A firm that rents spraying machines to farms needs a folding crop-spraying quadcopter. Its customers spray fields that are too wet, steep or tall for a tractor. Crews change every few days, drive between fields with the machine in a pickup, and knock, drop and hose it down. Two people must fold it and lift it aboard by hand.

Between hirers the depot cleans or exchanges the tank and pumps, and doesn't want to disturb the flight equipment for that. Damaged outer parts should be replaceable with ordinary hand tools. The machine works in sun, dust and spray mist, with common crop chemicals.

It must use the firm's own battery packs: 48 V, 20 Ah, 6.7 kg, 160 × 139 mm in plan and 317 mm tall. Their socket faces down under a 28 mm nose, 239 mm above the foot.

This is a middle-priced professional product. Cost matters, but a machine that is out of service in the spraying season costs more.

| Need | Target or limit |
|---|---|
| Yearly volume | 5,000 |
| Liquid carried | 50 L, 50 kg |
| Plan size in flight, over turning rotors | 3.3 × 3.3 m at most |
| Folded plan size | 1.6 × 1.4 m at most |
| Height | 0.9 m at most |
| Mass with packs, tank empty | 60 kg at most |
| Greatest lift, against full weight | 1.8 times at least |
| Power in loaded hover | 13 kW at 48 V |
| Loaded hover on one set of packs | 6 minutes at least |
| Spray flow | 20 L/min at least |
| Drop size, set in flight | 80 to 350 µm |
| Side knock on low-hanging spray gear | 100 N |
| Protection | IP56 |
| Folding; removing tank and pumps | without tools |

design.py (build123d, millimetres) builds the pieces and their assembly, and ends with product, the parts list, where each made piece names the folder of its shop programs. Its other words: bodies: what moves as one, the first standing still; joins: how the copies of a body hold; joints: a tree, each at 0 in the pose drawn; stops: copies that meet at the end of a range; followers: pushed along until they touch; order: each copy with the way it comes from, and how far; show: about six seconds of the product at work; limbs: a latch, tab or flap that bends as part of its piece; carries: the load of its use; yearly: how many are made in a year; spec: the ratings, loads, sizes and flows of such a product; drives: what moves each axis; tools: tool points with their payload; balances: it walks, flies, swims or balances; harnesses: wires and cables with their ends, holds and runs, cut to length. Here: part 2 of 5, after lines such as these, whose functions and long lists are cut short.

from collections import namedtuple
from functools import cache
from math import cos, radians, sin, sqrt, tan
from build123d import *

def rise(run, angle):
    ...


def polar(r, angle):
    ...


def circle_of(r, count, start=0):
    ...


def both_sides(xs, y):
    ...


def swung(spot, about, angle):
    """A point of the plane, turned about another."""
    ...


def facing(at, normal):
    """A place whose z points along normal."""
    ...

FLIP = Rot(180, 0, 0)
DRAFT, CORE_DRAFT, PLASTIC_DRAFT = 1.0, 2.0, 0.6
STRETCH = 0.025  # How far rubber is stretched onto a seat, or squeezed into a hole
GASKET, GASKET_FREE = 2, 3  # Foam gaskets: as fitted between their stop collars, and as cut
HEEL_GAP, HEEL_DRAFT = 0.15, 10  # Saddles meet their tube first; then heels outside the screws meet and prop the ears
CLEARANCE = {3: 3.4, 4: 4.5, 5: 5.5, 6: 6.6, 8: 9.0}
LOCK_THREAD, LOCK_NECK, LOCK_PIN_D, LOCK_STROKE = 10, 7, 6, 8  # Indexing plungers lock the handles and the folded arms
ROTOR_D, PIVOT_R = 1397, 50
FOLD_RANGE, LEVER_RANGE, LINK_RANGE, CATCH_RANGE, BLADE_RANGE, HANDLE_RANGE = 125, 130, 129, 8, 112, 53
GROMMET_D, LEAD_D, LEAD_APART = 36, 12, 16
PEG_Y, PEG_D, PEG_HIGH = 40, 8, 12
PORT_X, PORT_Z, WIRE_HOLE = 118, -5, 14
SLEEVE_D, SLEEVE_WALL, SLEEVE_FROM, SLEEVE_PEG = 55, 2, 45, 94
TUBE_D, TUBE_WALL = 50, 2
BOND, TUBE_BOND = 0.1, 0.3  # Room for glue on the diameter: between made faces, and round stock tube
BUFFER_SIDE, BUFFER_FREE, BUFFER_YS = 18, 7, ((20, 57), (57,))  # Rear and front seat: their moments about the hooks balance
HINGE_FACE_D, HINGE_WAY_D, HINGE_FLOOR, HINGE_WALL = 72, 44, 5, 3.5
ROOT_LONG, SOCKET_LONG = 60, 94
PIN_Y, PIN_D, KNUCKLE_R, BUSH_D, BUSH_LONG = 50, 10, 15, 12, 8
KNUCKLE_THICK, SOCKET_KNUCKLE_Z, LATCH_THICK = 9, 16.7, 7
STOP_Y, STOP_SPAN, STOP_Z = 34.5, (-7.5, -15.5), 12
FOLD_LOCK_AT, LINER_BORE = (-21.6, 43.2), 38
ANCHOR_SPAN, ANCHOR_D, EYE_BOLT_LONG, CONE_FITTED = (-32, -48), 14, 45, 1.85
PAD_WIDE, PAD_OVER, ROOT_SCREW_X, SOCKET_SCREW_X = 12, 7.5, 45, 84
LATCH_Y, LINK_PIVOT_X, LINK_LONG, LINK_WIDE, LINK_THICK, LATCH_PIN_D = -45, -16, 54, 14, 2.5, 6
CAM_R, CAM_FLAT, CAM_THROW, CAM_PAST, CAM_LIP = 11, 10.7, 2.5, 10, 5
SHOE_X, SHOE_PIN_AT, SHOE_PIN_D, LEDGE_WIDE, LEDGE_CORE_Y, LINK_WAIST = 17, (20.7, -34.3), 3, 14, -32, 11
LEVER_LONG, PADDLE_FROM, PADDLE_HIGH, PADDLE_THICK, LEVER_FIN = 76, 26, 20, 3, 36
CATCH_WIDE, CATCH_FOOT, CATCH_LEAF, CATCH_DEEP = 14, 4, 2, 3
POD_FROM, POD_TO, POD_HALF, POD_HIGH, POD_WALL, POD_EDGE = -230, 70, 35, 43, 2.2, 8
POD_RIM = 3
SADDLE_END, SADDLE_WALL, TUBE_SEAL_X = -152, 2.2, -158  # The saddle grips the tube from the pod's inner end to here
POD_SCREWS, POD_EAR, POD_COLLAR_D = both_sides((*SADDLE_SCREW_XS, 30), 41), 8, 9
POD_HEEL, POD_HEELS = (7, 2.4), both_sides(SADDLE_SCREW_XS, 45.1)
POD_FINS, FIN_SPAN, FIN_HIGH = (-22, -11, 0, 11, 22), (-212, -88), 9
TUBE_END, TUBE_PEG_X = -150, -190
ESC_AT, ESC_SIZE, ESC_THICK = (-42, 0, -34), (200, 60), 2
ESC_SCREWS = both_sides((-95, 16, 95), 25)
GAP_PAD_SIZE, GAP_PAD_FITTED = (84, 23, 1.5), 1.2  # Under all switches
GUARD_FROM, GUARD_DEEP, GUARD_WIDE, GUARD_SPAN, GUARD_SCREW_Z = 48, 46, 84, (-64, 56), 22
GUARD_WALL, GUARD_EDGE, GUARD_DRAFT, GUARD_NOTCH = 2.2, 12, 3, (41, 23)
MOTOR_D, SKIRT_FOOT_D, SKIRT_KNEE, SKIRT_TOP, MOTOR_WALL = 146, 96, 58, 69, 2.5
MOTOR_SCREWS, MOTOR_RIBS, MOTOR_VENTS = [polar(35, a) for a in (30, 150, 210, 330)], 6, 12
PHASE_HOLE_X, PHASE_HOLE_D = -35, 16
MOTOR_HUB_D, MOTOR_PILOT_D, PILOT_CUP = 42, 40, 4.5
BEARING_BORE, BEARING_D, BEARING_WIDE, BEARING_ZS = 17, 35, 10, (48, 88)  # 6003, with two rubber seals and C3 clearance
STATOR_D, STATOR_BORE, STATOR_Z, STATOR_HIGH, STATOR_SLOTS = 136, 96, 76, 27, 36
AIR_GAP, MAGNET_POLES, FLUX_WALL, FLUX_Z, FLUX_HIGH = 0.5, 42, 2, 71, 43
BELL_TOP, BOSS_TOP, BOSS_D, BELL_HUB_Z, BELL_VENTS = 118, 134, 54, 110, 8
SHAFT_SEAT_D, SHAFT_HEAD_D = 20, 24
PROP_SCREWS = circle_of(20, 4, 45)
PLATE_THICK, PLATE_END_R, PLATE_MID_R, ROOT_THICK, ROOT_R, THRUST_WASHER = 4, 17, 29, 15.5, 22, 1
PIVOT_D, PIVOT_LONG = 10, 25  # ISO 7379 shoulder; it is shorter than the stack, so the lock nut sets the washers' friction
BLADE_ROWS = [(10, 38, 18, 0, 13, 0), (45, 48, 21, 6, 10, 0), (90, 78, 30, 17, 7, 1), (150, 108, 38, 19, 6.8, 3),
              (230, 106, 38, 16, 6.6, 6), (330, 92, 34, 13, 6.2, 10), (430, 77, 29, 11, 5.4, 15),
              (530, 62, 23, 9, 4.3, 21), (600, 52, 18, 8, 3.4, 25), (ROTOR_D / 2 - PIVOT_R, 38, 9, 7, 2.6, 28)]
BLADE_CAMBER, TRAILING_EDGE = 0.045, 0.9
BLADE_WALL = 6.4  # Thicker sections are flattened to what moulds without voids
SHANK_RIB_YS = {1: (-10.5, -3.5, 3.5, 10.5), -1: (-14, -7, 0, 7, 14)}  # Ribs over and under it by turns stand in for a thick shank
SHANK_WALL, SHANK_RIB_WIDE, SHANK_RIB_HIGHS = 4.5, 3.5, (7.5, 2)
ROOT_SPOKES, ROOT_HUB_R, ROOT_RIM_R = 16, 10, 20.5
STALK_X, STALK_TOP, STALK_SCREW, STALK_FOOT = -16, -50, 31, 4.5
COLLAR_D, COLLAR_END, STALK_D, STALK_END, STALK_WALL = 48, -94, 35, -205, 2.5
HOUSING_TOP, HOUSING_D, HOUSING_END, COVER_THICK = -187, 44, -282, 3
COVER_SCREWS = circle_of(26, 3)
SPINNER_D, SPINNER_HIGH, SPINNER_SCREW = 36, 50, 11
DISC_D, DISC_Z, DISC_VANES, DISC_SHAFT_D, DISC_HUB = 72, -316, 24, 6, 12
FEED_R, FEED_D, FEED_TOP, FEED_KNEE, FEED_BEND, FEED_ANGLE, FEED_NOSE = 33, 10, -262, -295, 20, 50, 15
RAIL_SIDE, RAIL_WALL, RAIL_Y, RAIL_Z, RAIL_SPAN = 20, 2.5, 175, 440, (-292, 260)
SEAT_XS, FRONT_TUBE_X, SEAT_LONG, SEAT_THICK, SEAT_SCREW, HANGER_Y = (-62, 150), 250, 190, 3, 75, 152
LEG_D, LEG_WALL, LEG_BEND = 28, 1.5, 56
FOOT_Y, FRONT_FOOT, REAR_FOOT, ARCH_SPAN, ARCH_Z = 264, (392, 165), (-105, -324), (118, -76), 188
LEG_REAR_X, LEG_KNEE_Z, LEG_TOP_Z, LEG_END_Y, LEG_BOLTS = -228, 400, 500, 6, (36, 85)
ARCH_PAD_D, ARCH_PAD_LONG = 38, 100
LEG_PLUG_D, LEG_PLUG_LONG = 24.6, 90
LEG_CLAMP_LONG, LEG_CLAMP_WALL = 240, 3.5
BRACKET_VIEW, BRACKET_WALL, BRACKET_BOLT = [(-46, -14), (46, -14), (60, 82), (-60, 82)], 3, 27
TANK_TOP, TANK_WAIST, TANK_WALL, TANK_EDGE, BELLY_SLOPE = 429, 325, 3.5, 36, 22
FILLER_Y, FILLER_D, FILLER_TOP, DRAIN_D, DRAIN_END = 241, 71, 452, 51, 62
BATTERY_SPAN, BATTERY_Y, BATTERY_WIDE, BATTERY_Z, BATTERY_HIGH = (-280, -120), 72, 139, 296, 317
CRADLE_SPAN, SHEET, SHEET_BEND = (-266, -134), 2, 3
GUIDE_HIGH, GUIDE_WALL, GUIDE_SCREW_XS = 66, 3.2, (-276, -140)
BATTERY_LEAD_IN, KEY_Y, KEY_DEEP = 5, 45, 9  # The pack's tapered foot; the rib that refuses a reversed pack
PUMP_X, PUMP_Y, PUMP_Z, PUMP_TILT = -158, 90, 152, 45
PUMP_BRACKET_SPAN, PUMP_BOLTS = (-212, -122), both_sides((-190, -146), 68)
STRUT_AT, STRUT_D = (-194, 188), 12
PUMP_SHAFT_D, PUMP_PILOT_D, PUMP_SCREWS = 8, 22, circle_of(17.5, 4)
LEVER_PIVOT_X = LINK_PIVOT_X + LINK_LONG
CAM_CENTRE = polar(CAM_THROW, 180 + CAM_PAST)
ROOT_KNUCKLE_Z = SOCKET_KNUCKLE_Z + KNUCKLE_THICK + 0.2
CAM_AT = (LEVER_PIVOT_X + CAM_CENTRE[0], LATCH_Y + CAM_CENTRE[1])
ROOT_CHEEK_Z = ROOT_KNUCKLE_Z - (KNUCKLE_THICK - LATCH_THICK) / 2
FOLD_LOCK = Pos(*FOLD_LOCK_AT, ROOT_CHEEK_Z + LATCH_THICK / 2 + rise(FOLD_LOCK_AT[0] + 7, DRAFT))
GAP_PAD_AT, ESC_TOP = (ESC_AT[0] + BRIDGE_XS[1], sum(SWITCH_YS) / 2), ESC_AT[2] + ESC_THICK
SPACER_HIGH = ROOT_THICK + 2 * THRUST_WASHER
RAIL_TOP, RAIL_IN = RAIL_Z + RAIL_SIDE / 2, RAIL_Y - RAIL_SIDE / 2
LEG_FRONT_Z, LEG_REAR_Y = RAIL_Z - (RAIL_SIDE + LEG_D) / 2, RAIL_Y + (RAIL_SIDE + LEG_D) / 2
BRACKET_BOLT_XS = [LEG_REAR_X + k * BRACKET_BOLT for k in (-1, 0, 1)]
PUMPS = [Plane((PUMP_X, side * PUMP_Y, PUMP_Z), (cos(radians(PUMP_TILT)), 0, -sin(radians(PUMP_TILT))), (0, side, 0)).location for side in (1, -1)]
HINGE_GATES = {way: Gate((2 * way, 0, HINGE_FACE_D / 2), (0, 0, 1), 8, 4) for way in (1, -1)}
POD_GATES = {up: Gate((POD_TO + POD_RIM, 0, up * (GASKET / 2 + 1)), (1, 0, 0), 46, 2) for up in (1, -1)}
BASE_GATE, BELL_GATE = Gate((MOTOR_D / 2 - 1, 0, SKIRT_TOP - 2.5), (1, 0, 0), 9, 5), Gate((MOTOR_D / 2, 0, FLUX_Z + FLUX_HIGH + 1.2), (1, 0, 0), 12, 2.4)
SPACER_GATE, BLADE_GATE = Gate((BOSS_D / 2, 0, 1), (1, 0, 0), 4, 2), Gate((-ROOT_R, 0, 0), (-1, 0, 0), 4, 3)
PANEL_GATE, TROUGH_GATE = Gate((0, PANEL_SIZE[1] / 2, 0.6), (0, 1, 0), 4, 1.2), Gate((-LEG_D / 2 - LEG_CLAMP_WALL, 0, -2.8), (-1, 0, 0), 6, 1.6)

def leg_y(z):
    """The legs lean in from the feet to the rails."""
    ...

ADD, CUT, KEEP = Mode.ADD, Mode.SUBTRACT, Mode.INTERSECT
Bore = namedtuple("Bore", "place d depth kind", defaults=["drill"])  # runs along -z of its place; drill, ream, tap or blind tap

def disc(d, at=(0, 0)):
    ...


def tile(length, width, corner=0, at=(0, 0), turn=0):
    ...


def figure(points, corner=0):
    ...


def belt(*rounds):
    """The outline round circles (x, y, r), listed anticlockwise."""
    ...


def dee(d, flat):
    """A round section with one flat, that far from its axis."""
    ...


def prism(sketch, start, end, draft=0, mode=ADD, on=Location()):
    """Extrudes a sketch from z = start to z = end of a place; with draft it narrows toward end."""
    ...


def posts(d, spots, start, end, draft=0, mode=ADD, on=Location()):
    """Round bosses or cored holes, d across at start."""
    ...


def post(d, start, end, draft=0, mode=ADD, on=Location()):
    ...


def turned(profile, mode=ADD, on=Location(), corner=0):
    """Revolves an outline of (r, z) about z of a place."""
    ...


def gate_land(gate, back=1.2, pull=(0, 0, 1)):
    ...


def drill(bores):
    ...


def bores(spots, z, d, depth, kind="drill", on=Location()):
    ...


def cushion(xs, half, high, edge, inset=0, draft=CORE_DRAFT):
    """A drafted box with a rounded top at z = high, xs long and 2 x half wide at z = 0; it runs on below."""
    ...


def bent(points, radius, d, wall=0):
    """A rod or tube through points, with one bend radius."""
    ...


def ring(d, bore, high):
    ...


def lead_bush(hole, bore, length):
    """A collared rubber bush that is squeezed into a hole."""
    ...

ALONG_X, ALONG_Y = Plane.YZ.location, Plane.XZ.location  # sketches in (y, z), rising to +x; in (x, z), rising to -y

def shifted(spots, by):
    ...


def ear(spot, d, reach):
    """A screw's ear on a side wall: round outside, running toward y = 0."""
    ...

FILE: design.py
def knuckle(sketch, z, thick=LATCH_THICK):
    """A lug across the joint face, drafted both ways from it."""
    half, reach = thick / 2, 70
    thin = half - rise(reach, DRAFT)
    with BuildPart() as lug:
        prism(sketch, z - half - 1, z + half + 1)
        prism(figure([(-reach, z - thin), (0, z - half), (reach, z - thin), (reach, z + thin), (0, z + half), (-reach, z + thin)]), -reach, reach,
              mode=KEEP, on=ALONG_Y)
    return lug.part


def pin_eyes(z):
    return [knuckle(disc(2 * KNUCKLE_R, (0, PIN_Y)), way * z, KNUCKLE_THICK) for way in (1, -1)]


def hinge_axis(way):
    """z runs from the joint face into the socket: way is -1 for the root, 1 for the outer half."""
    return Plane((0, 0, 0), (0, 1, 0), (way, 0, 0)).location


def pad_seats(way, tube, x):
    """Where the two screws that pin a tube bear on the socket's drafted pads."""
    return [turn * Pos(way * x, 0, tube / 2 + PAD_OVER - rise(x, DRAFT)) * Rot(0, way * DRAFT, 0) for turn in (Location(), FLIP)]


ROOT_SEATS, SOCKET_SEATS = pad_seats(-1, SLEEVE_D, ROOT_SCREW_X), pad_seats(1, TUBE_D, SOCKET_SCREW_X)


def socket_r(tube, length, x):
    return tube / 2 + HINGE_WALL + rise(length - x, DRAFT)


def hinge_cup(way, tube, length, lugs):
    axis = hinge_axis(way)
    with BuildPart() as cup:
        post(HINGE_FACE_D, 0, HINGE_FLOOR + 1, CORE_DRAFT, on=axis)
        post(2 * socket_r(tube, length, 0), 0, length, DRAFT, on=axis)
        prism(tile(PAD_WIDE + 3, tube + 2 * PAD_OVER), 0, length, DRAFT, on=axis)
        add(lugs)
        gate_land(HINGE_GATES[way], pull=(1, 0, 0))
        post(tube - 0.8, length, HINGE_FLOOR, 0.8, CUT, axis)
        post(HINGE_WAY_D + 0.5, HINGE_FLOOR, 0, 3, CUT, axis)
    return cup.part


def stop_point(x):
    """On the root's two stop ribs, where the folded arm rests."""
    return x, STOP_Y + rise(x, DRAFT)


ANCHOR_WEB = [(0, -HINGE_FACE_D / 2 - 0.4), (ANCHOR_SPAN[0], LATCH_Y + ANCHOR_D / 2 + 0.6)]  # Its edge behind the eye bolt


def root_cheek(*boss):
    with BuildSketch() as cheek:
        add(belt((0, PIN_Y, KNUCKLE_R), *boss, (-46, 6, 2), (-3, 6, 2)))
        split(bisect_by=Plane.YZ, keep=Keep.BOTTOM)
        add([disc(2 * KNUCKLE_R, (0, PIN_Y)), tile(6, 36, 0, (-3, 22))])
    return cheek.sketch


@cache
def hinge_root_casting():
    stop = figure([(0, 15), stop_point(0), stop_point(STOP_SPAN[1] - 2), (STOP_SPAN[1] - 10, 15)])
    front, back = ANCHOR_SPAN
    with BuildPart() as anchor:  # The latch hangs on an eye bolt, whose two nuts set how hard it draws
        add(knuckle(figure([(0, -24), *ANCHOR_WEB, (front, LATCH_Y), (back, LATCH_Y), (back, -24)]), 0))
        posts(ANCHOR_D, [(LATCH_Y, 0)], front, back, DRAFT, on=ALONG_X)
        posts(CLEARANCE[6] + 0.6, [(LATCH_Y, 0)], back, front, DRAFT, CUT, ALONG_X)
    cheeks = [knuckle(root_cheek((*FOLD_LOCK_AT, LOCK_THREAD)), ROOT_CHEEK_Z), knuckle(root_cheek(), -ROOT_CHEEK_Z)]
    cheeks += pin_eyes(ROOT_KNUCKLE_Z)
    return hinge_cup(-1, SLEEVE_D, ROOT_LONG, [*cheeks, knuckle(stop, STOP_Z), knuckle(stop, -STOP_Z), anchor.part])


def latch_ledges():
    """The links' eyes come to lie on two ledges, so that the cam cannot roll inward. Between them stands the post behind the cam's shoe."""
    top, end, cam_y = LATCH_Y + LINK_WIDE / 2 + 0.03, LEVER_PIVOT_X + 4, CAM_AT[1]

    def taper(start, half, draft):
        spread = rise(end + 1 - start, draft)
        return figure([(start, half), (end + 1, half + spread), (end + 1, -half - spread), (start, -half)])
    with BuildPart() as ledges:
        prism(figure([(0, -20), (0, top - rise(LEVER_PIVOT_X, DRAFT)), (end, top + rise(4, DRAFT)), (end, -20)]), -LEDGE_WIDE, LEDGE_WIDE)
        prism(taper(0, LEDGE_WIDE / 2 + rise(SHOE_PIN_AT[0], DRAFT), -DRAFT), 0, 60, mode=KEEP, on=ALONG_Y)
        prism(taper(SHOE_X, LATCH_THICK / 2 + 0.1, DRAFT), 0, 60, mode=CUT, on=ALONG_Y)
        add(knuckle(figure([(0, -20), (0, cam_y - CAM_LIP - 0.5), (SHOE_X, cam_y - CAM_LIP), (SHOE_X, -20)]), 0))
    return ledges.part


@cache
def hinge_socket_casting():
    heel, tip = (swung(stop_point(x), (0, PIN_Y), -FOLD_RANGE) for x in STOP_SPAN)
    ridge = [heel, tip, (0, tip[1] + 0.1), (3, tip[1] - 0.5)]
    with BuildSketch() as cheek:  # Folded, the lock's pin drops behind the horn
        add(belt((0, PIN_Y, KNUCKLE_R), (3, 14, 2), (52, 14, 2)))
        split(bisect_by=Plane.YZ)
        add([disc(2 * KNUCKLE_R, (0, PIN_Y)), tile(6, 30, 0, (3, 28)), figure([(-12, PIN_Y + 8), *ridge, (25, PIN_Y - 13)])])
    with BuildPart() as bridge:  # Joins the cheeks' horns; folded, it lies flat on the root's stop ribs
        prism(figure([*ridge, (3, heel[1]), (0, heel[1] - 0.3)]), -SOCKET_KNUCKLE_Z, SOCKET_KNUCKLE_Z)
    cheeks = [knuckle(cheek.sketch, way * SOCKET_KNUCKLE_Z) for way in (1, -1)] + pin_eyes(SOCKET_KNUCKLE_Z)
    with BuildPart() as socket:
        add(hinge_cup(1, TUBE_D, SOCKET_LONG, [*cheeks, bridge.part, latch_ledges()]))
        posts(LEDGE_WIDE / 2, [(LEDGE_CORE_Y, 0)], 0, SHOE_X - 4, 3, CUT, ALONG_X)  # Cores out the ledges
    return socket.part


def hinge_root_bores():
    top = ROOT_KNUCKLE_Z + KNUCKLE_THICK / 2
    return (bores([(0, PIN_Y)], top, PIN_D, 2 * top, "ream") + [Bore(seat, 5, 8, "tap") for seat in ROOT_SEATS]
            + [Bore(FOLD_LOCK, LOCK_THREAD, LATCH_THICK, "tap")])


def hinge_socket_bores():
    top = SOCKET_KNUCKLE_Z + KNUCKLE_THICK / 2
    return (bores([(0, PIN_Y)], top, BUSH_D, 2 * top, "ream") + [Bore(seat, 5, 8, "tap") for seat in SOCKET_SEATS]
            + bores([SHOE_PIN_AT], LEDGE_WIDE / 2 + 0.1, SHOE_PIN_D, LEDGE_WIDE + 0.2))


def tube_seat(tube, length):
    """The bored seat, (r, z) from its mouth inward, with z from the joint face."""
    r = (tube + TUBE_BOND) / 2
    return [(r + 0.8, length), (r, length - 0.8), (r, HINGE_FLOOR)]


def make_hinge_root():
    with BuildPart() as root:
        add(hinge_root_casting())
        turned([(0, ROOT_LONG), *tube_seat(SLEEVE_D, ROOT_LONG), (0, HINGE_FLOOR)], CUT, hinge_axis(-1))
        drill(hinge_root_bores())
    return root.part


def make_hinge_socket():
    with BuildPart() as socket:
        add(hinge_socket_casting())
        turned([(0, SOCKET_LONG), *tube_seat(TUBE_D, SOCKET_LONG), (0, HINGE_FLOOR)], CUT, hinge_axis(1))
        drill(hinge_socket_bores())
    return socket.part


def make_hinge_liner():
    """The arm's leads bend over its round mouth when the arm folds; a lip holds it behind the hinge's floor"""
    r, bore = HINGE_WAY_D * (1 + STRETCH) / 2, LINER_BORE / 2
    with BuildPart() as liner:
        turned([(bore, 0.2), (r, 0.2), (r + 0.1, HINGE_FLOOR), (r + 0.4, HINGE_FLOOR), (r + 0.4, HINGE_FLOOR + 1.5), (bore + 0.2, HINGE_FLOOR + 1.5)])
        fillet(liner.edges().group_by(Axis.Z)[0].sort_by(SortBy.RADIUS)[0], 2.5)
    return liner.part


def make_cam_shoe():
    """The cam's hardened seat; its lip keeps the shut latch in"""
    cam_x, cam_y = CAM_AT
    foot = SHOE_PIN_AT[1] + 3.8
    with BuildPart() as shoe:
        with BuildSketch():
            add(figure([(SHOE_X, foot), (SHOE_X, cam_y - CAM_LIP), (cam_x - 6, cam_y - CAM_LIP), (cam_x - 6, cam_y), (cam_x - CAM_R, cam_y),
                        (cam_x - CAM_R, foot)]))
            add([disc(2 * CAM_R, CAM_AT), disc(SHOE_PIN_D + 0.2, SHOE_PIN_AT)], mode=CUT)
        extrude(amount=LATCH_THICK / 2, both=True)
    return shoe.part


def make_latch_link():
    eyes = [(0, 0), (LINK_LONG, 0)]
    with BuildPart() as link:
        with BuildSketch() as outline:
            add([tile(LINK_LONG, LINK_WAIST, 0, (LINK_LONG / 2, 0)), *[disc(LINK_WIDE, eye) for eye in eyes]])
            fillet(outline.vertices().filter_by(lambda corner: abs(corner.Y) > 1), 4)
        extrude(amount=LINK_THICK)
        posts(LATCH_PIN_D + 0.1, eyes, 0, LINK_THICK, mode=CUT)
    return link.part


def lever_bores():
    return bores([(0, 0)], LATCH_THICK / 2, LATCH_PIN_D, LATCH_THICK, "ream")


@cache
def lever_casting():
    """Its origin is the pin. The cam stands past centre when the foot lies on the socket; greased, it draws 3 kN for 90 N at the paddle."""
    foot_x = SOCKET_SCREW_X - LEVER_PIVOT_X
    foot_y = -socket_r(TUBE_D, SOCKET_LONG, SOCKET_SCREW_X) - LATCH_Y
    with BuildPart() as lever:
        prism(dee(2 * CAM_R, CAM_FLAT), 0, LATCH_THICK / 2, on=Pos(*CAM_CENTRE) * Rot(0, 0, -90))  # The gate is cut off on the flat
        prism(belt((0, 0, 6), (PADDLE_FROM + 12, 0, 2.5)), 0, LATCH_THICK / 2 - 1)
        prism(belt((foot_x, 1.5, 2.5), (foot_x, foot_y - 2, 2)), 0, LATCH_THICK / 2 - 1)
        prism(tile(LEVER_LONG - PADDLE_FROM, PADDLE_THICK, 1.2, ((LEVER_LONG + PADDLE_FROM) / 2, 0)), 0, PADDLE_HIGH / 2)
        mirror(about=Plane.XY)
        prism(tile(CATCH_WIDE, PADDLE_THICK, 1.2, (foot_x, 0)), 0, LEVER_FIN)  # Meets the catch in the plane of its leaf
    return lever.part


def make_latch_lever():
    with BuildPart() as lever:
        add(lever_casting())
        drill(lever_bores())
    return lever.part


CATCH_TIP_Y = LATCH_Y - PADDLE_THICK / 2 - 0.2


def catch_bores():
    return bores([(0, 0)], CATCH_FOOT, CLEARANCE[5], CATCH_FOOT)


def catch_moulding():
    """A leaf on the socket's top pad. It arches over the shut lever's fin, so that a pull on the barb doesn't bend it; a thumb lifts it."""
    fin = LEVER_FIN - SOCKET_SEATS[0].position.Z
    barb, arch, heel = fin - CATCH_DEEP, fin + 0.6, CATCH_TIP_Y + PADDLE_THICK + 1.2
    tip, lip, under = CATCH_TIP_Y, PAD_WIDE / 2 + 0.2, CATCH_FOOT - CATCH_LEAF
    outline = figure([(lip, 0), (lip, -3), (lip + 3, -3), (lip + 3, 14), (lip, 14), (lip, CATCH_FOOT), (heel + 6, CATCH_FOOT), (heel + 1.5, arch + 3.4),
                      (tip - 6, arch + 3.4), (tip - 11, 12), (tip - 13, 10), (tip - 1, barb), (tip, barb), (tip, arch), (heel, arch), (heel + 2, under),
                      (-lip - 3, under), (-lip - 3, -3), (-lip, -3), (-lip, 0)])
    with BuildPart() as catch:
        prism(outline, 0, CATCH_WIDE / 2, PLASTIC_DRAFT, on=ALONG_X)
        mirror(about=Plane.YZ)
    return catch.part


def make_safety_catch():
    with BuildPart() as catch:
        add(catch_moulding())
        drill(catch_bores())
    return catch.part


def make_tube_bung():
    """Closes the tube's end in the pod and grips the leads"""
    r = (TUBE_D / 2 - TUBE_WALL) * (1 + STRETCH)
    with BuildPart() as bung:
        turned([(LEAD_D / 2, 3), (r + 2, 3), (r + 2, 0), (r, 0), (r, -7), (r - 1, -8), (r - 3, -8), (r - 3, 0),
                (LEAD_D / 2 + 3, 0), (LEAD_D / 2 + 3, -5), (LEAD_D / 2, -5)])
    return bung.part


# ======================================================================== Motor pods
def pod_body(inset=0):
    return cushion((POD_FROM, POD_TO), POD_HALF, POD_HIGH, POD_EDGE, inset)


def pod_rim(inset=0):
    grow = POD_RIM - inset
    return tile(POD_TO - POD_FROM + 2 * grow, 2 * (POD_HALF + grow), POD_EDGE + grow, ((POD_FROM + POD_TO) / 2, 0))


def pod_room():
    with BuildPart() as room:
        add(pod_body(POD_WALL))
        split(bisect_by=Plane((SADDLE_END, 0, 0), z_dir=(1, 0, -rise(1, DRAFT))))
        prism(tile(23, 8.8, 2, (POD_TO, 0)), POD_HIGH - POD_WALL + 1, 0, DRAFT, CUT)
    return room.part


def saddle_pocket():
    """The room between saddle and shell on one side of the middle web, seen along the arm."""
    with BuildSketch() as pocket:
        add(tile(2 * (POD_HALF - POD_WALL - 1), 2 * (POD_HIGH - POD_WALL), POD_EDGE - POD_WALL))
        add(tile(POD_HALF, POD_HIGH, 0, (POD_HALF / 2 + 0.9, POD_HIGH / 2 + 5)), mode=KEEP)
        add(disc(TUBE_D + 2 * SADDLE_WALL), mode=CUT)
    return pocket.sketch


def saddle_cores():
    with BuildPart() as cores:
        prism(saddle_pocket(), POD_FROM - 1, SADDLE_END - POD_WALL, PLASTIC_DRAFT, on=ALONG_X)
        mirror(about=Plane.XZ)
    return cores.part


@cache
def pod_shell():
    """What both halves share, drawn as the upper one: shell, rim, ears, saddle and the guard's screw pad.
    The rear screws draw the saddles onto 78 mm of the tube, with their ears' tips on heels; the front ones bear on stop collars."""
    with BuildPart() as shell:
        add(pod_body())
        prism(pod_rim(), 0, 3.5, CORE_DRAFT)
        gate_land(POD_GATES[1])
        for spot in POD_SCREWS:
            prism(ear(spot, 12, 8), 0, POD_EAR, CORE_DRAFT)
        add([pod_room(), saddle_cores()], mode=CUT)
        split(bisect_by=Plane.XY.offset(GASKET / 2))
        posts(POD_COLLAR_D, POD_SCREWS[-2:], GASKET / 2, 0, CORE_DRAFT)
        for spot in POD_HEELS:
            prism(tile(*POD_HEEL, 1, spot), GASKET / 2, HEEL_GAP / 2, HEEL_DRAFT)
    return shell.part


def guard_bore(z):
    return Bore(facing((POD_TO, 0, z), (1, 0, 0)), 4, 7, "blind tap")


def tube_room():
    """The tube's place in a pod, with the groove for its O-ring 50 x 2 at the saddle's end."""
    r, x = TUBE_D / 2, TUBE_SEAL_X
    with BuildPart() as room:
        turned([(0, POD_FROM - 10), (r, POD_FROM - 10), (r, x - 1.5), (r + 1.55, x - 1.2), (r + 1.55, x + 1.2), (r, x + 1.5), (r, TUBE_END),
                (0, TUBE_END)], on=ALONG_X)
    return room.part


def mount_bores():
    return bores(POD_SCREWS, POD_EAR, 5, POD_EAR, "tap") + bores(MOTOR_SCREWS, POD_HIGH, CLEARANCE[6], 6) + [guard_bore(GUARD_SCREW_Z)]


@cache
def mount_casting():
    with BuildPart() as mount:
        add(pod_shell())
        for y in POD_FINS:
            prism(tile(FIN_SPAN[1] - FIN_SPAN[0], 3, 1.2, (sum(FIN_SPAN) / 2, y)), POD_HIGH, POD_HIGH + FIN_HIGH, 3)
        prism(tile(92, 50, 8), POD_HIGH - 1, POD_HIGH - 5, 10)
        add(tube_room(), mode=CUT)
        # The motor's pilot sits in a blind cup, which a groove drains to both sides: no water passes to the ESC
        post(MOTOR_PILOT_D + 2 * POD_WALL, POD_HIGH - 4, POD_HIGH - PILOT_CUP - POD_WALL, 3)
        prism(tile(8, 2 * POD_HALF - 10), POD_HIGH - 2, POD_HIGH - 4.5, 10)
        post(MOTOR_PILOT_D + 0.3, POD_HIGH, POD_HIGH - PILOT_CUP, 3, CUT)
        prism(tile(4, 2 * POD_HALF), POD_HIGH, POD_HIGH - 1.5, 10, CUT)
        posts(PHASE_HOLE_D + 0.5, [(PHASE_HOLE_X, 0)], POD_HIGH - 5, POD_HIGH, 3, CUT)
    return mount.part


def make_motor_mount():
    with BuildPart() as mount:
        add(mount_casting())
        drill(mount_bores())
    return mount.part


STALK_SCREWS = [(STALK_X - STALK_SCREW, 0), (STALK_X + STALK_SCREW, 0)]


def case_bores():
    return (bores(POD_SCREWS, 0, CLEARANCE[5], POD_EAR) + bores(shifted(ESC_SCREWS, ESC_AT), ESC_AT[2], 3, 5.5, "blind tap")
            + bores(STALK_SCREWS, -STALK_TOP, 4, 7, "blind tap", FLIP) + [guard_bore(-GUARD_SCREW_Z)])


@cache
def case_casting():
    with BuildPart() as case:
        add(pod_shell().mirror(Plane.XY))
        add(tube_room(), mode=CUT)
        posts(4.4, [(TUBE_PEG_X, 0)], -TUBE_D / 2 - 1, TUBE_WALL - TUBE_D / 2, 3)  # Clocks the pod on the tube
        posts(7, shifted(ESC_SCREWS, ESC_AT), 1 - POD_HIGH, ESC_AT[2], 3)
        # A raised floor leads the switches' heat to the fins
        prism(tile(GAP_PAD_SIZE[0] + 1, GAP_PAD_SIZE[1] + 2.5, 1, (GAP_PAD_AT[0], 0)), 1 - POD_HIGH, ESC_AT[2] - GAP_PAD_FITTED, 3)
        for y in (POD_FINS[1] / 2, POD_FINS[3] / 2):
            prism(tile(GAP_PAD_SIZE[0] - 8, 7.6, 2, (GAP_PAD_AT[0] - 2, y)), -POD_HIGH, ESC_AT[2] - GAP_PAD_FITTED - 2.5, 3, CUT)
        posts(COLLAR_D + 6, [(STALK_X, 0)], -POD_HIGH, STALK_TOP, 3)  # A ring seat over the stalk's whole rim
        posts(COLLAR_D - 3, [(STALK_X, 0)], STALK_TOP, -POD_HIGH, 3, CUT)
        posts(WIRE_HOLE + 8, [(STALK_X, 0)], -POD_HIGH, STALK_TOP, 3)
        posts(9.6, STALK_SCREWS, -POD_HIGH, STALK_TOP, 3)
        posts(6.5, STALK_SCREWS, 1 - POD_HIGH, STALK_TOP + 11.5, 3)
        for y in POD_FINS[1:-1]:
            prism(tile(FIN_SPAN[1] - FIN_SPAN[0], 3, 1.2, (sum(FIN_SPAN) / 2 + 20, y)), -POD_HIGH, -POD_HIGH - 4, 3)
        posts(WIRE_HOLE + 1, [(STALK_X, 0)], POD_WALL - POD_HIGH, STALK_TOP, 3, CUT)
    return case.part


def make_esc_case():
    with BuildPart() as case:
        add(case_casting())
        drill(case_bores())
    return case.part


def make_pod_gasket():
    """Two tongues on the saddle close on the tube's O-ring; the rear ears fork round screw and heel."""
    with BuildPart() as gasket:
        with BuildSketch():
            add([pod_rim(), *[ear(spot, 12, 8) for spot in POD_SCREWS[:-2]]])
            add(pod_rim(POD_RIM + POD_WALL), mode=CUT)
            add(tile(4.4, 2 * POD_HALF, 0, (TUBE_SEAL_X, 0)))
            add([tile(20, TUBE_D + 1, 0, (POD_FROM, 0)), tile(20, TUBE_D + 2, 0, (TUBE_SEAL_X, 0))], mode=CUT)
            add([tile(POD_HEEL[0], 14, 3, spot) for spot in POD_HEELS] + [disc(POD_COLLAR_D, spot) for spot in POD_SCREWS[-2:]], mode=CUT)
        extrude(amount=GASKET_FREE)
    return gasket.part


def make_phase_bush():
    return lead_bush(PHASE_HOLE_D, 14, 5 + MOTOR_WALL)


def make_stalk_bush():
    return lead_bush(WIRE_HOLE, 9, POD_WALL - POD_HIGH - STALK_TOP - 0.2)


GUARD = Plane((GUARD_FROM, 0, 0), (0, 0, 1), (1, 0, 0)).location
GUARD_SCREWS = [(GUARD_SCREW_Z, 0), (-GUARD_SCREW_Z, 0)]
GUARD_FOOT = POD_TO - GUARD_FROM - rise(GUARD_SCREW_Z - 7, CORE_DRAFT)


def guard_body(inset=0):
    return cushion(GUARD_SPAN, GUARD_WIDE / 2, GUARD_DEEP, GUARD_EDGE, inset, GUARD_DRAFT)


def make_guard():
    """The red bumper on the arm's end: z points outward, x up. Its screws sit in two wells; its top is cut back for the motor."""
    low, deep = GUARD_NOTCH
    with BuildPart() as guard:
        add(guard_body())
        for x in (-46, -38, -4, 4):
            prism(tile(3, 50, 1.2, (x, 0)), GUARD_DEEP, GUARD_DEEP + 1.2, 10)
        add(guard_body(GUARD_WALL), mode=CUT)
        split(bisect_by=Plane.XY)
        prism(figure([(low, 0), (low + 12, deep), (low + 30, deep), (low + 30, 0)]), -GUARD_WIDE, GUARD_WIDE, mode=CUT, on=ALONG_Y)
        posts(14.5, GUARD_SCREWS, GUARD_DEEP - 1, GUARD_FOOT, DRAFT)
        posts(10, GUARD_SCREWS, GUARD_DEEP, GUARD_FOOT + 3, DRAFT, CUT)
        posts(CLEARANCE[4], GUARD_SCREWS, GUARD_FOOT, GUARD_FOOT + 3, mode=CUT)
    return guard.part


# ======================================================================== Motors and propellers
STATOR_TOP, FLUX_TOP, FLUX_BORE = STATOR_Z + STATOR_HIGH, FLUX_Z + FLUX_HIGH, MOTOR_D - 2 * FLUX_WALL
CIRCLIP_Z, CIRCLIP_GROOVE_D, CIRCLIP_GROOVE = BEARING_ZS[1] + BEARING_WIDE, 37, 1.6  # DIN 472, 35 x 1.5
HOUSING_R, JOURNAL_R = (BEARING_D - 0.02) / 2, (BEARING_BORE - 0.01) / 2  # Bearing seats: 35 N7 pressed, 17 g6 pushed in by hand
BEARING_SEAT = [(HOUSING_R + 0.5, STATOR_TOP), (HOUSING_R, STATOR_TOP - 1), (HOUSING_R, BEARING_ZS[0])]
STATOR_SEAT = [(STATOR_BORE / 2 - 0.53, STATOR_TOP), (STATOR_BORE / 2 - 0.03, STATOR_TOP - 1), (STATOR_BORE / 2 - 0.03, STATOR_Z)]
SKIRT = [(SKIRT_FOOT_D / 2, POD_HIGH), (MOTOR_D / 2 - 1.3, SKIRT_KNEE), (MOTOR_D / 2 - 1, SKIRT_TOP)]


def base_bores():
    return [Bore(Pos(*spot, POD_HIGH) * FLIP, 6, 13, "blind tap") for spot in MOTOR_SCREWS]


@cache
def base_casting():
    floor, rim = POD_HIGH + MOTOR_WALL, MOTOR_D / 2 - 1 - MOTOR_WALL
    with BuildPart() as base:
        turned([(0, POD_HIGH), *SKIRT, (rim, SKIRT_TOP), (rim - 0.6, SKIRT_KNEE + 1.2), (SKIRT_FOOT_D / 2 - 0.8, floor), (0, floor)])
        for k, spot in enumerate(circle_of(59, MOTOR_VENTS, 15)):
            prism(tile(13, 19, 3, spot, 15 + k * 360 / MOTOR_VENTS), SKIRT_TOP, POD_HIGH, 3, CUT)
        post(MOTOR_HUB_D + 2 * rise(STATOR_TOP - floor, 0.8), floor, STATOR_TOP, 0.8)
        post(MOTOR_PILOT_D, POD_HIGH, POD_HIGH - 3, 3)
        gate_land(BASE_GATE)
        for k in range(MOTOR_RIBS // 2):
            turn = 30 + k * 360 / MOTOR_RIBS
            prism(tile(STATOR_BORE + 9, 5, 0, turn=turn), floor, STATOR_TOP, DRAFT)
        turned([(STATOR_BORE / 2 + 1, STATOR_Z), (60, STATOR_Z), (60, STATOR_TOP), (STATOR_BORE / 2 + 0.4, STATOR_TOP)], CUT)
        posts(12.5, MOTOR_SCREWS, floor, POD_HIGH + 20, CORE_DRAFT)
        posts(4.6, MOTOR_SCREWS, POD_HIGH, POD_HIGH + 14, CORE_DRAFT, CUT)
        post(BEARING_D - 0.8, STATOR_TOP, BEARING_ZS[0], DRAFT, CUT)
        post(BEARING_D - 5, BEARING_ZS[0], POD_HIGH - 3, 3, CUT)
        posts(PHASE_HOLE_D + 0.3, [(PHASE_HOLE_X, 0)], floor, POD_HIGH, 3, CUT)
    return base.part


def make_motor_base():
    with BuildPart() as base:
        add(base_casting())
        turned([(0, STATOR_TOP), *BEARING_SEAT, (0, BEARING_ZS[0])], CUT)
        post(CIRCLIP_GROOVE_D, CIRCLIP_Z, CIRCLIP_Z + CIRCLIP_GROOVE, mode=CUT)
        turned([(60, STATOR_TOP), *STATOR_SEAT, (60, STATOR_Z)], CUT)
        drill(base_bores())
    return base.part


SPACER_TUBE = (BEARING_D - 0.2, BEARING_D - 5, BEARING_ZS[1] - BEARING_ZS[0] - BEARING_WIDE)
INNER_TUBE = (BEARING_BORE + 4, BEARING_BORE + 0.2, SPACER_TUBE[2])


def make_bearing_spacer():
    return ring(*SPACER_TUBE)


def make_inner_spacer():
    """The retainer clamps both inner rings and this tube against the shaft's shoulder"""
    return ring(*INNER_TUBE)


SPIGOT_END = FLUX_TOP - 6
BELL_SPIGOT = [(FLUX_BORE / 2 - 0.53, SPIGOT_END), (FLUX_BORE / 2 - 0.03, SPIGOT_END + 1), (FLUX_BORE / 2 - 0.03, FLUX_TOP)]


def bell_bores():
    return bores(PROP_SCREWS, BOSS_TOP, 5, 12, "tap")


@cache
def bell_casting():
    r, boss, under = MOTOR_D / 2, BOSS_D / 2, BELL_TOP - 3
    with BuildPart() as bell:
        turned([(9.5, BELL_HUB_Z), (13, BELL_HUB_Z), (13.8, BOSS_TOP - 4), (boss - 3.5, BOSS_TOP - 4), (boss - 2.7, under), (r - 5.5, under),
                (r - 5, SPIGOT_END), (r - 1.6, SPIGOT_END), (r - 1.3, FLUX_TOP), (r, FLUX_TOP), (r - 0.1, BELL_TOP - 1.5), (r - 1.6, BELL_TOP),
                (boss + 2, BELL_TOP), (boss + 0.5, BELL_TOP + 1.5), (boss, BOSS_TOP), (8.8, BOSS_TOP)])
        gate_land(BELL_GATE)
        for turn in range(45, 360, 90):
            prism(tile(13, 11, 0, polar(18.7, turn), turn), BOSS_TOP - 3, BOSS_TOP - 12, 3)
        posts(3.9, PROP_SCREWS, BOSS_TOP - 12, BOSS_TOP - 2, CORE_DRAFT, CUT)
        for k in range(BELL_VENTS):
            turn = Rot(0, 0, k * 360 / BELL_VENTS)
            prism(belt((40, 0, 5), (58, -9, 4), (58, 9, 4)), under, BELL_TOP, 5, CUT, turn)
            prism(tile(r - boss - 3, 2.8, 0, ((r + boss) / 2 - 2.5, 0)), under, under - 3, 5, on=turn * Rot(0, 0, 180 / BELL_VENTS))  # Fan vanes
    return bell.part


def make_motor_bell():
    seat = SHAFT_SEAT_D / 2
    with BuildPart() as bell:
        add(bell_casting())
        turned([(0, BELL_HUB_Z), (seat, BELL_HUB_Z), (seat, BOSS_TOP), (0, BOSS_TOP)], CUT)
        turned([(MOTOR_D, SPIGOT_END), *BELL_SPIGOT, (MOTOR_D, FLUX_TOP)], CUT)
        drill(bell_bores())
    return bell.part


def make_flux_ring():
    return ring(MOTOR_D, FLUX_BORE, FLUX_HIGH)


# The shaft is bonded into the bell and carries no torque; the lift goes through its head
SHAFT_END, SHAFT_TOP, SHAFT_SEAT_R = BEARING_ZS[0] + 0.5, BOSS_TOP + PLATE_THICK, (SHAFT_SEAT_D - 0.05) / 2

SHAFT_PROFILE = [(JOURNAL_R - 0.5, SHAFT_END), (JOURNAL_R, SHAFT_END + 1), (JOURNAL_R, CIRCLIP_Z), (SHAFT_SEAT_R - 0.3, CIRCLIP_Z),
                 (SHAFT_SEAT_R, CIRCLIP_Z + 1), (SHAFT_SEAT_R, BOSS_TOP), (SHAFT_HEAD_D / 2 - 0.05, BOSS_TOP), (SHAFT_HEAD_D / 2 - 0.05, SHAFT_TOP)]
SHAFT_THREAD = Bore(Pos(0, 0, SHAFT_END) * FLIP, 8, 15, "blind tap")


def make_motor_shaft():
    with BuildPart() as shaft:
        turned([(0, SHAFT_END), *SHAFT_PROFILE, (0, SHAFT_TOP)])
        drill([SHAFT_THREAD])
    return shaft.part


def make_blade_plate():
    with BuildPart() as plate:
        prism(belt((0, 0, PLATE_MID_R), (PIVOT_R, 0, PLATE_END_R), (0, 0, PLATE_MID_R), (-PIVOT_R, 0, PLATE_END_R)), 0, PLATE_THICK)
        post(SHAFT_HEAD_D + 0.1, 0, PLATE_THICK, mode=CUT)
        posts(CLEARANCE[5], PROP_SCREWS, 0, PLATE_THICK, mode=CUT)
        posts(PIVOT_D + 0.1, circle_of(PIVOT_R, 2), 0, PLATE_THICK, mode=CUT)
    return plate.part


def make_blade_spacer():
    """Holds the two plates apart, and stops the folded blades."""
    with BuildPart() as spacer:
        post(BOSS_D, 0, SPACER_HIGH, 1.5)
        gate_land(SPACER_GATE)
        post(BOSS_D - 6.5, SPACER_HIGH, 0, 2.5, CUT)
        posts(12.5, PROP_SCREWS, 0, SPACER_HIGH, 2.5)
        posts(CLEARANCE[5] + 1.2, PROP_SCREWS, SPACER_HIGH, 0, CORE_DRAFT, CUT)
    return spacer.part


def blade_section(row, hand):
    """Points over and under the aerofoil, each from its nose to its trailing edge; hand 1 turns anticlockwise."""
    x, chord, lead, pitch, thick, lift = row
    along, up = Vector(0, -hand * cos(radians(pitch)), -sin(radians(pitch))), Vector(0, -hand * sin(radians(pitch)), cos(radians(pitch)))
    camber = BLADE_CAMBER * chord * min(pitch / 7, 1)
    wall = SHANK_WALL if row in BLADE_ROWS[:2] else BLADE_WALL
    skins = []
    for side in (1, -1):
        points = []
        for u in (0, 0.02, 0.08, 0.2, 0.38, 0.58, 0.8, 1):
            half = 5 * thick * (0.2969 * sqrt(u) - 0.126 * u - 0.3516 * u ** 2 + 0.2843 * u ** 3 - 0.1036 * u ** 4)  # NACA four-digit
            half = min(half, (wall - u * TRAILING_EDGE) / 2)
            point = Vector(x, 0, lift) + along * (u * chord - lead) + up * (camber * (4 * u * (1 - u) - 0.7) + side * half)
            points.append(point + Vector(0, 0, side * u * TRAILING_EDGE / 2))
        skins.append(points)
    return skins


def blade_skin(points, side):
    tail = (points[-1] - points[-2]).normalized()
    spans = [(points[1] - points[0]).length, (points[-1] - points[-2]).length]
    return Edge.make_spline(points, [Vector(0, 0, side * spans[0]), tail * spans[1]], parameters=list(range(len(points))), scale=False)


def shank_rib(y, way, hand):
    """Runs on from a spoke of the boss and tapers into the aerofoil; way is 1 over the shank, -1 under it."""
    x, _, _, pitch, _, lift = BLADE_ROWS[2]
    ends = [Pos(sqrt((ROOT_R - 3) ** 2 - y ** 2), y, 0), Pos(x, y, lift + 0.6 + rise(hand * y, pitch))]
    with BuildPart() as rib:
        for place, high in zip(ends, SHANK_RIB_HIGHS):
            foot, crest = SHANK_RIB_WIDE / 2, SHANK_RIB_WIDE / 2 - rise(high, DRAFT)
            with BuildSketch(Plane(place * ALONG_X)):
                add(figure([(foot, 0), (crest, way * high), (-crest, way * high), (-foot, 0)]))
        loft()
    return rib.part


@cache
def blade(hand):
    half, pocket = ROOT_THICK / 2, belt((ROOT_HUB_R + 1.2, 0, 1.2), (ROOT_RIM_R - 2, 0, 2))
    sections = []
    for row in BLADE_ROWS:
        over, under = blade_section(row, hand)
        sections.append(Face(Wire([blade_skin(over, 1), Edge.make_line(over[-1], under[-1]), blade_skin(under, -1)])))
    with BuildPart() as part:
        loft(sections)
        turned([(0, -half), (ROOT_R - 0.3, -half), (ROOT_R, 0), (ROOT_R - 0.3, half), (0, half)])
        add([shank_rib(y, way, hand) for way, ys in SHANK_RIB_YS.items() for y in ys])
        gate_land(BLADE_GATE)
        for way in (1, -1):
            with PolarLocations(0, ROOT_SPOKES, 0 if way > 0 else 180 / ROOT_SPOKES):  # Cored out under the washers
                prism(pocket, way * half, way * 1.6, DRAFT, CUT)
            post(PIVOT_D + 0.4, way * half, 0, PLASTIC_DRAFT, CUT)
    return part.part


def make_ccw_blade():
    return blade(1)


def make_cw_blade():
    return blade(-1)


# ======================================================================== Atomisers
def stalk_r(z):
    return STALK_D / 2 - rise(COLLAR_END - 8 - z, PLASTIC_DRAFT)


def make_stalk():
    collar, neck = COLLAR_D / 2 - rise(STALK_TOP - COLLAR_END, DRAFT), COLLAR_END - 8
    outside = [(COLLAR_D / 2, STALK_TOP), (collar, COLLAR_END), (stalk_r(neck), neck), (stalk_r(STALK_END), STALK_END)]
    screws = circle_of(STALK_SCREW, 2)
    with BuildPart() as stalk:
        turned([(0, STALK_TOP), *outside, (0, STALK_END)])
        prism(belt((0, 0, COLLAR_D / 2 + 1), (STALK_SCREW, 0, 7), (0, 0, COLLAR_D / 2 + 1), (-STALK_SCREW, 0, 7)), STALK_TOP,
              STALK_TOP - STALK_FOOT, CORE_DRAFT)
        turned([(0, STALK_TOP), *[(r - STALK_WALL, z + (k in (1, 2))) for k, (r, z) in enumerate(outside)], (0, STALK_END)], CUT)
        posts(CLEARANCE[4], screws, STALK_TOP, STALK_TOP - STALK_FOOT, mode=CUT)
    return stalk.part


def make_atomiser_housing():
    r, mouth, seat, roof = HOUSING_D / 2, stalk_r(HOUSING_TOP) + BOND / 2, stalk_r(STALK_END) + BOND / 2, STALK_END - 2.5
    with BuildPart() as housing:
        turned([(mouth, HOUSING_TOP), (seat, STALK_END), (12, STALK_END), (12, roof), (seat, roof), (r - 3.1, roof - 12), (r - 2.4, HOUSING_END),
                (r, HOUSING_END), (r - 0.7, roof - 12), (mouth + 2.3, roof), (mouth + 2, HOUSING_TOP)])
        for x, y in COVER_SCREWS:
            prism(belt((x, y, 3.6), (x * 0.88, y * 0.88, 2.6)), HOUSING_END, HOUSING_END + 9, DRAFT)
        posts(2.3, COVER_SCREWS, HOUSING_END, HOUSING_END + 9, mode=CUT)
    return housing.part


COVER_UNDER = HOUSING_END - COVER_THICK


def make_disc_cover():
    """Carries the motor and the feed pipe; its skirt keeps spray off the shaft."""
    r, hem = HOUSING_D / 2, DISC_Z + 8
    with BuildPart() as cover:
        post(HOUSING_D - 4, COVER_UNDER, hem, DRAFT)
        post(HOUSING_D - 8.5, hem, COVER_UNDER, DRAFT, CUT)
        prism(tile(20, FEED_D + 3, 0, (-r, 0)), hem, COVER_UNDER, DRAFT, CUT)
        post(HOUSING_D, HOUSING_END, COVER_UNDER, CORE_DRAFT)
        for x, y in COVER_SCREWS:
            prism(belt((x, y, 4), (x * 0.6, y * 0.6, 6)), HOUSING_END, COVER_UNDER, CORE_DRAFT)
        prism(belt((-FEED_R, 0, 8), (-12, 0, 9)), HOUSING_END, COVER_UNDER, CORE_DRAFT)
        posts(FEED_D + 5, [(-FEED_R, 0)], HOUSING_END, HOUSING_END + 5, CORE_DRAFT)
        posts(FEED_D + BOND, [(-FEED_R, 0)], HOUSING_END + 5, COVER_UNDER, mode=CUT)
        post(12.2, HOUSING_END, COVER_UNDER, mode=CUT)
        posts(CLEARANCE[3], COVER_SCREWS + circle_of(SPINNER_SCREW, 2, 90), HOUSING_END, COVER_UNDER, mode=CUT)
    return cover.part


FEED_PATH = [(-FEED_R, 0, FEED_TOP), (-FEED_R, 0, FEED_KNEE),
             (-FEED_R + FEED_NOSE * sin(radians(FEED_ANGLE)), 0, FEED_KNEE - FEED_NOSE * cos(radians(FEED_ANGLE)))]


def make_feed_pipe():
    return bent(FEED_PATH, FEED_BEND, FEED_D, 1)


def make_spray_disc():
    r, top = DISC_D / 2, DISC_Z + 2.5
    with BuildPart() as wheel:
        turned([(0, DISC_Z), (r, DISC_Z), (r - 0.2, top), (7.5, top), (6, top + 1.5), (5.8, DISC_Z + DISC_HUB), (0, DISC_Z + DISC_HUB)])
        for k, spot in enumerate(circle_of(r - 6.5, DISC_VANES)):
            prism(tile(11, 1.6, 0, spot, k * 360 / DISC_VANES), top, top + 3, CORE_DRAFT)
        prism(dee(DISC_SHAFT_D + 0.2, 2.6), DISC_Z + DISC_HUB, DISC_Z + 4, PLASTIC_DRAFT, CUT)
        post(CLEARANCE[3], DISC_Z + 4, DISC_Z, DRAFT, CUT)
    return wheel.part


# ======================================================================== Module frame and legs
def box_tube(span, on, holes):
    with BuildPart() as tube:
        prism(tile(RAIL_SIDE, RAIL_SIDE), *span, on=on)
        prism(tile(RAIL_SIDE - 2 * RAIL_WALL, RAIL_SIDE - 2 * RAIL_WALL), *span, mode=CUT, on=on)
        drill(holes)
    return tube.part


def rail_bores():
    return ([Bore(facing((x, RAIL_SIDE / 2, 0), (0, 1, 0)), CLEARANCE[6], RAIL_SIDE) for x in BRACKET_BOLT_XS]
            + bores([(x, 0) for x in GUIDE_SCREW_XS], RAIL_SIDE / 2, 3.3, 4))


def cross_tube_bores():
    screws = both_sides((0,), SEAT_SCREW) + both_sides((0,), HANGER_Y)
    return bores(screws, RAIL_SIDE / 2, CLEARANCE[6], RAIL_SIDE) + bores(both_sides((0,), PEG_Y), RAIL_SIDE / 2, PEG_D + 1, RAIL_WALL + 1)


LEG_BOLT_SPOTS = [(0, side * y) for side in (1, -1) for y in LEG_BOLTS]


def front_tube_bores():
    return bores(LEG_BOLT_SPOTS, RAIL_SIDE / 2, CLEARANCE[6], RAIL_SIDE)


def make_rail():
    return box_tube(RAIL_SPAN, ALONG_X, rail_bores())


def make_cross_tube():
    return box_tube((-RAIL_IN, RAIL_IN), ALONG_Y, cross_tube_bores())


def make_front_tube():
    return box_tube((-RAIL_IN, RAIL_IN), ALONG_Y, front_tube_bores())


def make_payload_seat():
    """Straddles a cross tube and takes the fuselage's pegs"""
    with BuildPart() as seat:
        prism(tile(RAIL_SIDE + 6.5, SEAT_LONG, 2), -10, SEAT_THICK, DRAFT)
        prism(tile(RAIL_SIDE + 0.6, SEAT_LONG + 4), -10, 0, DRAFT, CUT)
        posts(CLEARANCE[6], both_sides((0,), SEAT_SCREW), 0, SEAT_THICK, mode=CUT)
        posts(PEG_D + 0.4, both_sides((0,), PEG_Y), 0, SEAT_THICK, mode=CUT)
    return seat.part


def make_buffer():
    """Solid rubber of 60 Shore A, drawn as cut. The latch's play and the give of its shaft and of the frame take most of what stands over;
    the rest keeps the module tight at full thrust"""
    with BuildPart() as buffer:
        prism(tile(BUFFER_SIDE, BUFFER_SIDE, 2), 0, BUFFER_FREE)
    return buffer.part


def leg_path(side):
    foot = LEG_D / 2
    loop = [(FRONT_TUBE_X, LEG_FRONT_Z), *[(x, foot) for x in FRONT_FOOT], *[(x, ARCH_Z) for x in ARCH_SPAN], *[(x, foot) for x in REAR_FOOT],
            (LEG_REAR_X, LEG_KNEE_Z)]
    return [(FRONT_TUBE_X, side * LEG_END_Y, LEG_FRONT_Z), *[(x, side * leg_y(z), z) for x, z in loop], (LEG_REAR_X, side * LEG_REAR_Y, LEG_TOP_Z)]


def leg_bores(side):
    return (bores([(FRONT_TUBE_X, side * y) for y in LEG_BOLTS], LEG_FRONT_Z + LEG_D / 2, CLEARANCE[6], LEG_D)
            + [Bore(facing((LEG_REAR_X, side * (LEG_REAR_Y + LEG_D / 2), RAIL_Z), (0, side, 0)), CLEARANCE[6], LEG_D)])


def leg(side):
    with BuildPart() as tube:
        add(bent(leg_path(side), LEG_BEND, LEG_D, LEG_WALL))
        drill(leg_bores(side))
    return tube.part


def make_left_leg():
    return leg(1)


def make_right_leg():
    return leg(-1)


def leg_plug_bores():
    return [Bore(facing((LEG_PLUG_D / 2, 0, y - LEG_END_Y), (1, 0, 0)), CLEARANCE[6], LEG_PLUG_D) for y in LEG_BOLTS]


def make_leg_plug():
    """Fills a leg's end, so that the bolts clamp through solid material"""
    with BuildPart() as plug:
        post(LEG_PLUG_D, 0, LEG_PLUG_LONG)
        drill(leg_plug_bores())
    return plug.part


def make_leg_clamp():
    """The red trough that joins both legs under the front tube; its origin lies on their axis."""
    r, half = LEG_D / 2, LEG_CLAMP_LONG / 2
    with BuildPart() as clamp:
        post(LEG_D + 2 * LEG_CLAMP_WALL, -half - 1, half + 1, on=ALONG_Y)
        posts(14, LEG_BOLT_SPOTS, -r + 2, -r - LEG_CLAMP_WALL - 0.5, CORE_DRAFT)
        prism(tile(3.2, LEG_CLAMP_LONG + 4, 0, (11, 0)), -r + 4, -r - 28, DRAFT)
        prism(tile(60, LEG_CLAMP_LONG), -2, -50, DRAFT, KEEP)
        gate_land(TROUGH_GATE)
        post(LEG_D, -half, half, mode=CUT, on=ALONG_Y)
        posts(CLEARANCE[6] + 0.2, LEG_BOLT_SPOTS, -r + 2, -r - LEG_CLAMP_WALL - 0.5, DRAFT, CUT)
    return clamp.part


BRACKET_DEEP = LEG_D + BRACKET_WALL
BRACKET_SCREWS = [(k * BRACKET_BOLT, 0) for k in (-1, 0, 1)]


def bracket_body(inset=0):
    with BuildPart() as body:
        with BuildSketch():
            add(figure(BRACKET_VIEW, 10))
            if inset:
                offset(amount=-inset)
        extrude(amount=BRACKET_DEEP - inset, taper=CORE_DRAFT)
        fillet(body.edges().group_by(Axis.Z)[-1], 5 - inset)
    return body.part


def make_leg_bracket():
    """Socket that holds a leg's rear end against the rail: z points outward, y up."""
    r = LEG_D / 2
    with BuildPart() as bracket:
        add(bracket_body())
        add(bracket_body(BRACKET_WALL), mode=CUT)
        posts(13, BRACKET_SCREWS[::2], LEG_D, 0, PLASTIC_DRAFT)
        for y, wide in ((22, 98), (50, 106)):
            prism(tile(wide, 2.4, 0, (0, y)), LEG_D, 0, PLASTIC_DRAFT)
        prism(belt((0, r, r), (0, -r, r + 0.6)), -LEG_TOP_Z + RAIL_Z - 2, 30, mode=CUT, on=ALONG_Y)
        posts(CLEARANCE[6] + 0.7, BRACKET_SCREWS, 0, BRACKET_DEEP, PLASTIC_DRAFT, CUT)
    return bracket.part


def channel(half, high):
    """A bent U about z, 2 x half wide outside, standing on z = 0."""
    with BuildSketch() as sketch:
        add(tile(2 * half, 4 * high, SHEET_BEND + SHEET, (0, 2 * high)))
        add(tile(2 * (half - SHEET), 4 * high - 2 * SHEET, SHEET_BEND, (0, 2 * high)), mode=CUT)
        add(tile(4 * half, high, 0, (0, high / 2)), mode=KEEP)
    return sketch.sketch


def bent_channel(half, high, web, cheek):
    """A U of sheet, from its web seen along z and its cheeks seen along y."""
    with BuildPart() as part:
        prism(channel(half, high), -400, 0, on=ALONG_X)
        prism(cheek, -half - 1, half + 1, mode=KEEP, on=ALONG_Y)
        for hole in web.face().inner_wires():
            prism(Face(hole), -1, SHEET + 1, mode=CUT)
    return part.part


CRADLE_HIGH = RAIL_TOP - BATTERY_Z + SHEET


def cradle_views():
    middle, length = sum(CRADLE_SPAN) / 2, CRADLE_SPAN[1] - CRADLE_SPAN[0]
    with BuildSketch() as web:
        add(tile(length, 2 * RAIL_IN, 0, (middle, 0)))
        add([disc(CLEARANCE[4], spot) for spot in PUMP_BOLTS], mode=CUT)
    with BuildSketch() as cheek:
        add(tile(length, CRADLE_HIGH + 10, 5, (middle, CRADLE_HIGH / 2 - 5)))
        add([disc(CLEARANCE[6], (x, CRADLE_HIGH - RAIL_SIDE / 2))
             for x in BRACKET_BOLT_XS] + [tile(length - 50, CRADLE_HIGH - 60, 12, (middle, CRADLE_HIGH / 2 - 4))], mode=CUT)
    return web.sketch, cheek.sketch


def make_battery_cradle():
    return bent_channel(RAIL_IN, CRADLE_HIGH, *cradle_views())


PUMP_DROP = BATTERY_Z - SHEET - PUMP_Z
PUMP_BRACKET_HIGH = PUMP_DROP + 20


def pump_bracket_views():
    rear, front = PUMP_BRACKET_SPAN
    screws = [(PUMPS[0] * Pos(*spot)).position for spot in PUMP_SCREWS]
    with BuildSketch() as web:
        add(tile(front - rear, 2 * PUMP_Y, 0, ((front + rear) / 2, 0)))
        add([disc(CLEARANCE[4], spot) for spot in PUMP_BOLTS], mode=CUT)
    with BuildSketch() as cheek:
        add(figure([(rear, -20), (front, -20), (front, PUMP_BRACKET_HIGH), (2 * PUMP_X - front, PUMP_BRACKET_HIGH), (rear, 60)], 12))
        add([disc(PUMP_PILOT_D + 0.3, (PUMP_X, PUMP_DROP)), tile(PUMP_SHAFT_D + 1, 40, 0, (PUMP_X, PUMP_DROP + 20))], mode=CUT)
        add(disc(CLEARANCE[5], (STRUT_AT[0], BATTERY_Z - SHEET - STRUT_AT[1])), mode=CUT)
        add([disc(CLEARANCE[4], (spot.X, BATTERY_Z - SHEET - spot.Z)) for spot in screws], mode=CUT)
    return web.sketch, cheek.sketch


def make_pump_bracket():
    """Drawn web down; it hangs under the cradle."""
    return bent_channel(PUMP_Y, PUMP_BRACKET_HIGH, *pump_bracket_views())


STRUT_HALF = PUMP_Y - SHEET


def strut_bores():
    return [Bore(facing((0, side * STRUT_HALF, 0), (0, side, 0)), 5, 10, "blind tap") for side in (1, -1)]


def make_pump_strut():
    """Ties the bracket's cheeks into a frame"""
    with BuildPart() as strut:
        post(STRUT_D, -STRUT_HALF, STRUT_HALF, on=ALONG_Y)
        drill(strut_bores())
    return strut.part


BATTERY_X, BATTERY_LONG = sum(BATTERY_SPAN) / 2, BATTERY_SPAN[1] - BATTERY_SPAN[0]
GUIDE_SCREWS = both_sides(GUIDE_SCREW_XS, RAIL_Y)


def make_battery_guide():
    play = 0.8 + 2 * rise(GUIDE_HIGH, PLASTIC_DRAFT)
    length, width = BATTERY_LONG + 0.8 + 2 * GUIDE_WALL, 2 * BATTERY_Y + BATTERY_WIDE + 0.8 + 2 * GUIDE_WALL
    with BuildPart() as guide:
        prism(tile(length, width, 6, (BATTERY_X, 0)), 0, GUIDE_HIGH, PLASTIC_DRAFT)
        prism(tile(length - 6, 2 * RAIL_Y + RAIL_SIDE - 2, 5, (BATTERY_X - 2, 0)), 0, 3, CORE_DRAFT)
        for x in (BATTERY_X - 55, BATTERY_X - 10, BATTERY_X + 35):
            prism(tile(2.4, 2 * RAIL_Y + 10, 0, (x, 0)), 3, 20, DRAFT)
        for spot in both_sides((BATTERY_X,), BATTERY_Y):
            prism(tile(BATTERY_LONG + play, BATTERY_WIDE + play, 3, spot), GUIDE_HIGH, 0, PLASTIC_DRAFT, CUT)
            prism(tile(BATTERY_LONG + play + 2, BATTERY_WIDE + play + 2, 4, spot), GUIDE_HIGH, GUIDE_HIGH - 2, 30, CUT)
            prism(tile(KEY_DEEP + 3, GUIDE_WALL, 1, (BATTERY_SPAN[0] + (KEY_DEEP - 3) / 2, spot[1] + KEY_Y)), 0, GUIDE_HIGH - 4, PLASTIC_DRAFT)
        posts(CLEARANCE[4], GUIDE_SCREWS, 0, 3, mode=CUT)
    return guide.part


# ======================================================================== Tank
def belly_z(y):
    """The belly lies on the rubber pads of both arches."""
    return ARCH_Z + ARCH_PAD_D / 2 / cos(radians(BELLY_SLOPE)) + rise(y - leg_y(ARCH_Z), BELLY_SLOPE)


FILLERS = both_sides((0,), FILLER_Y)
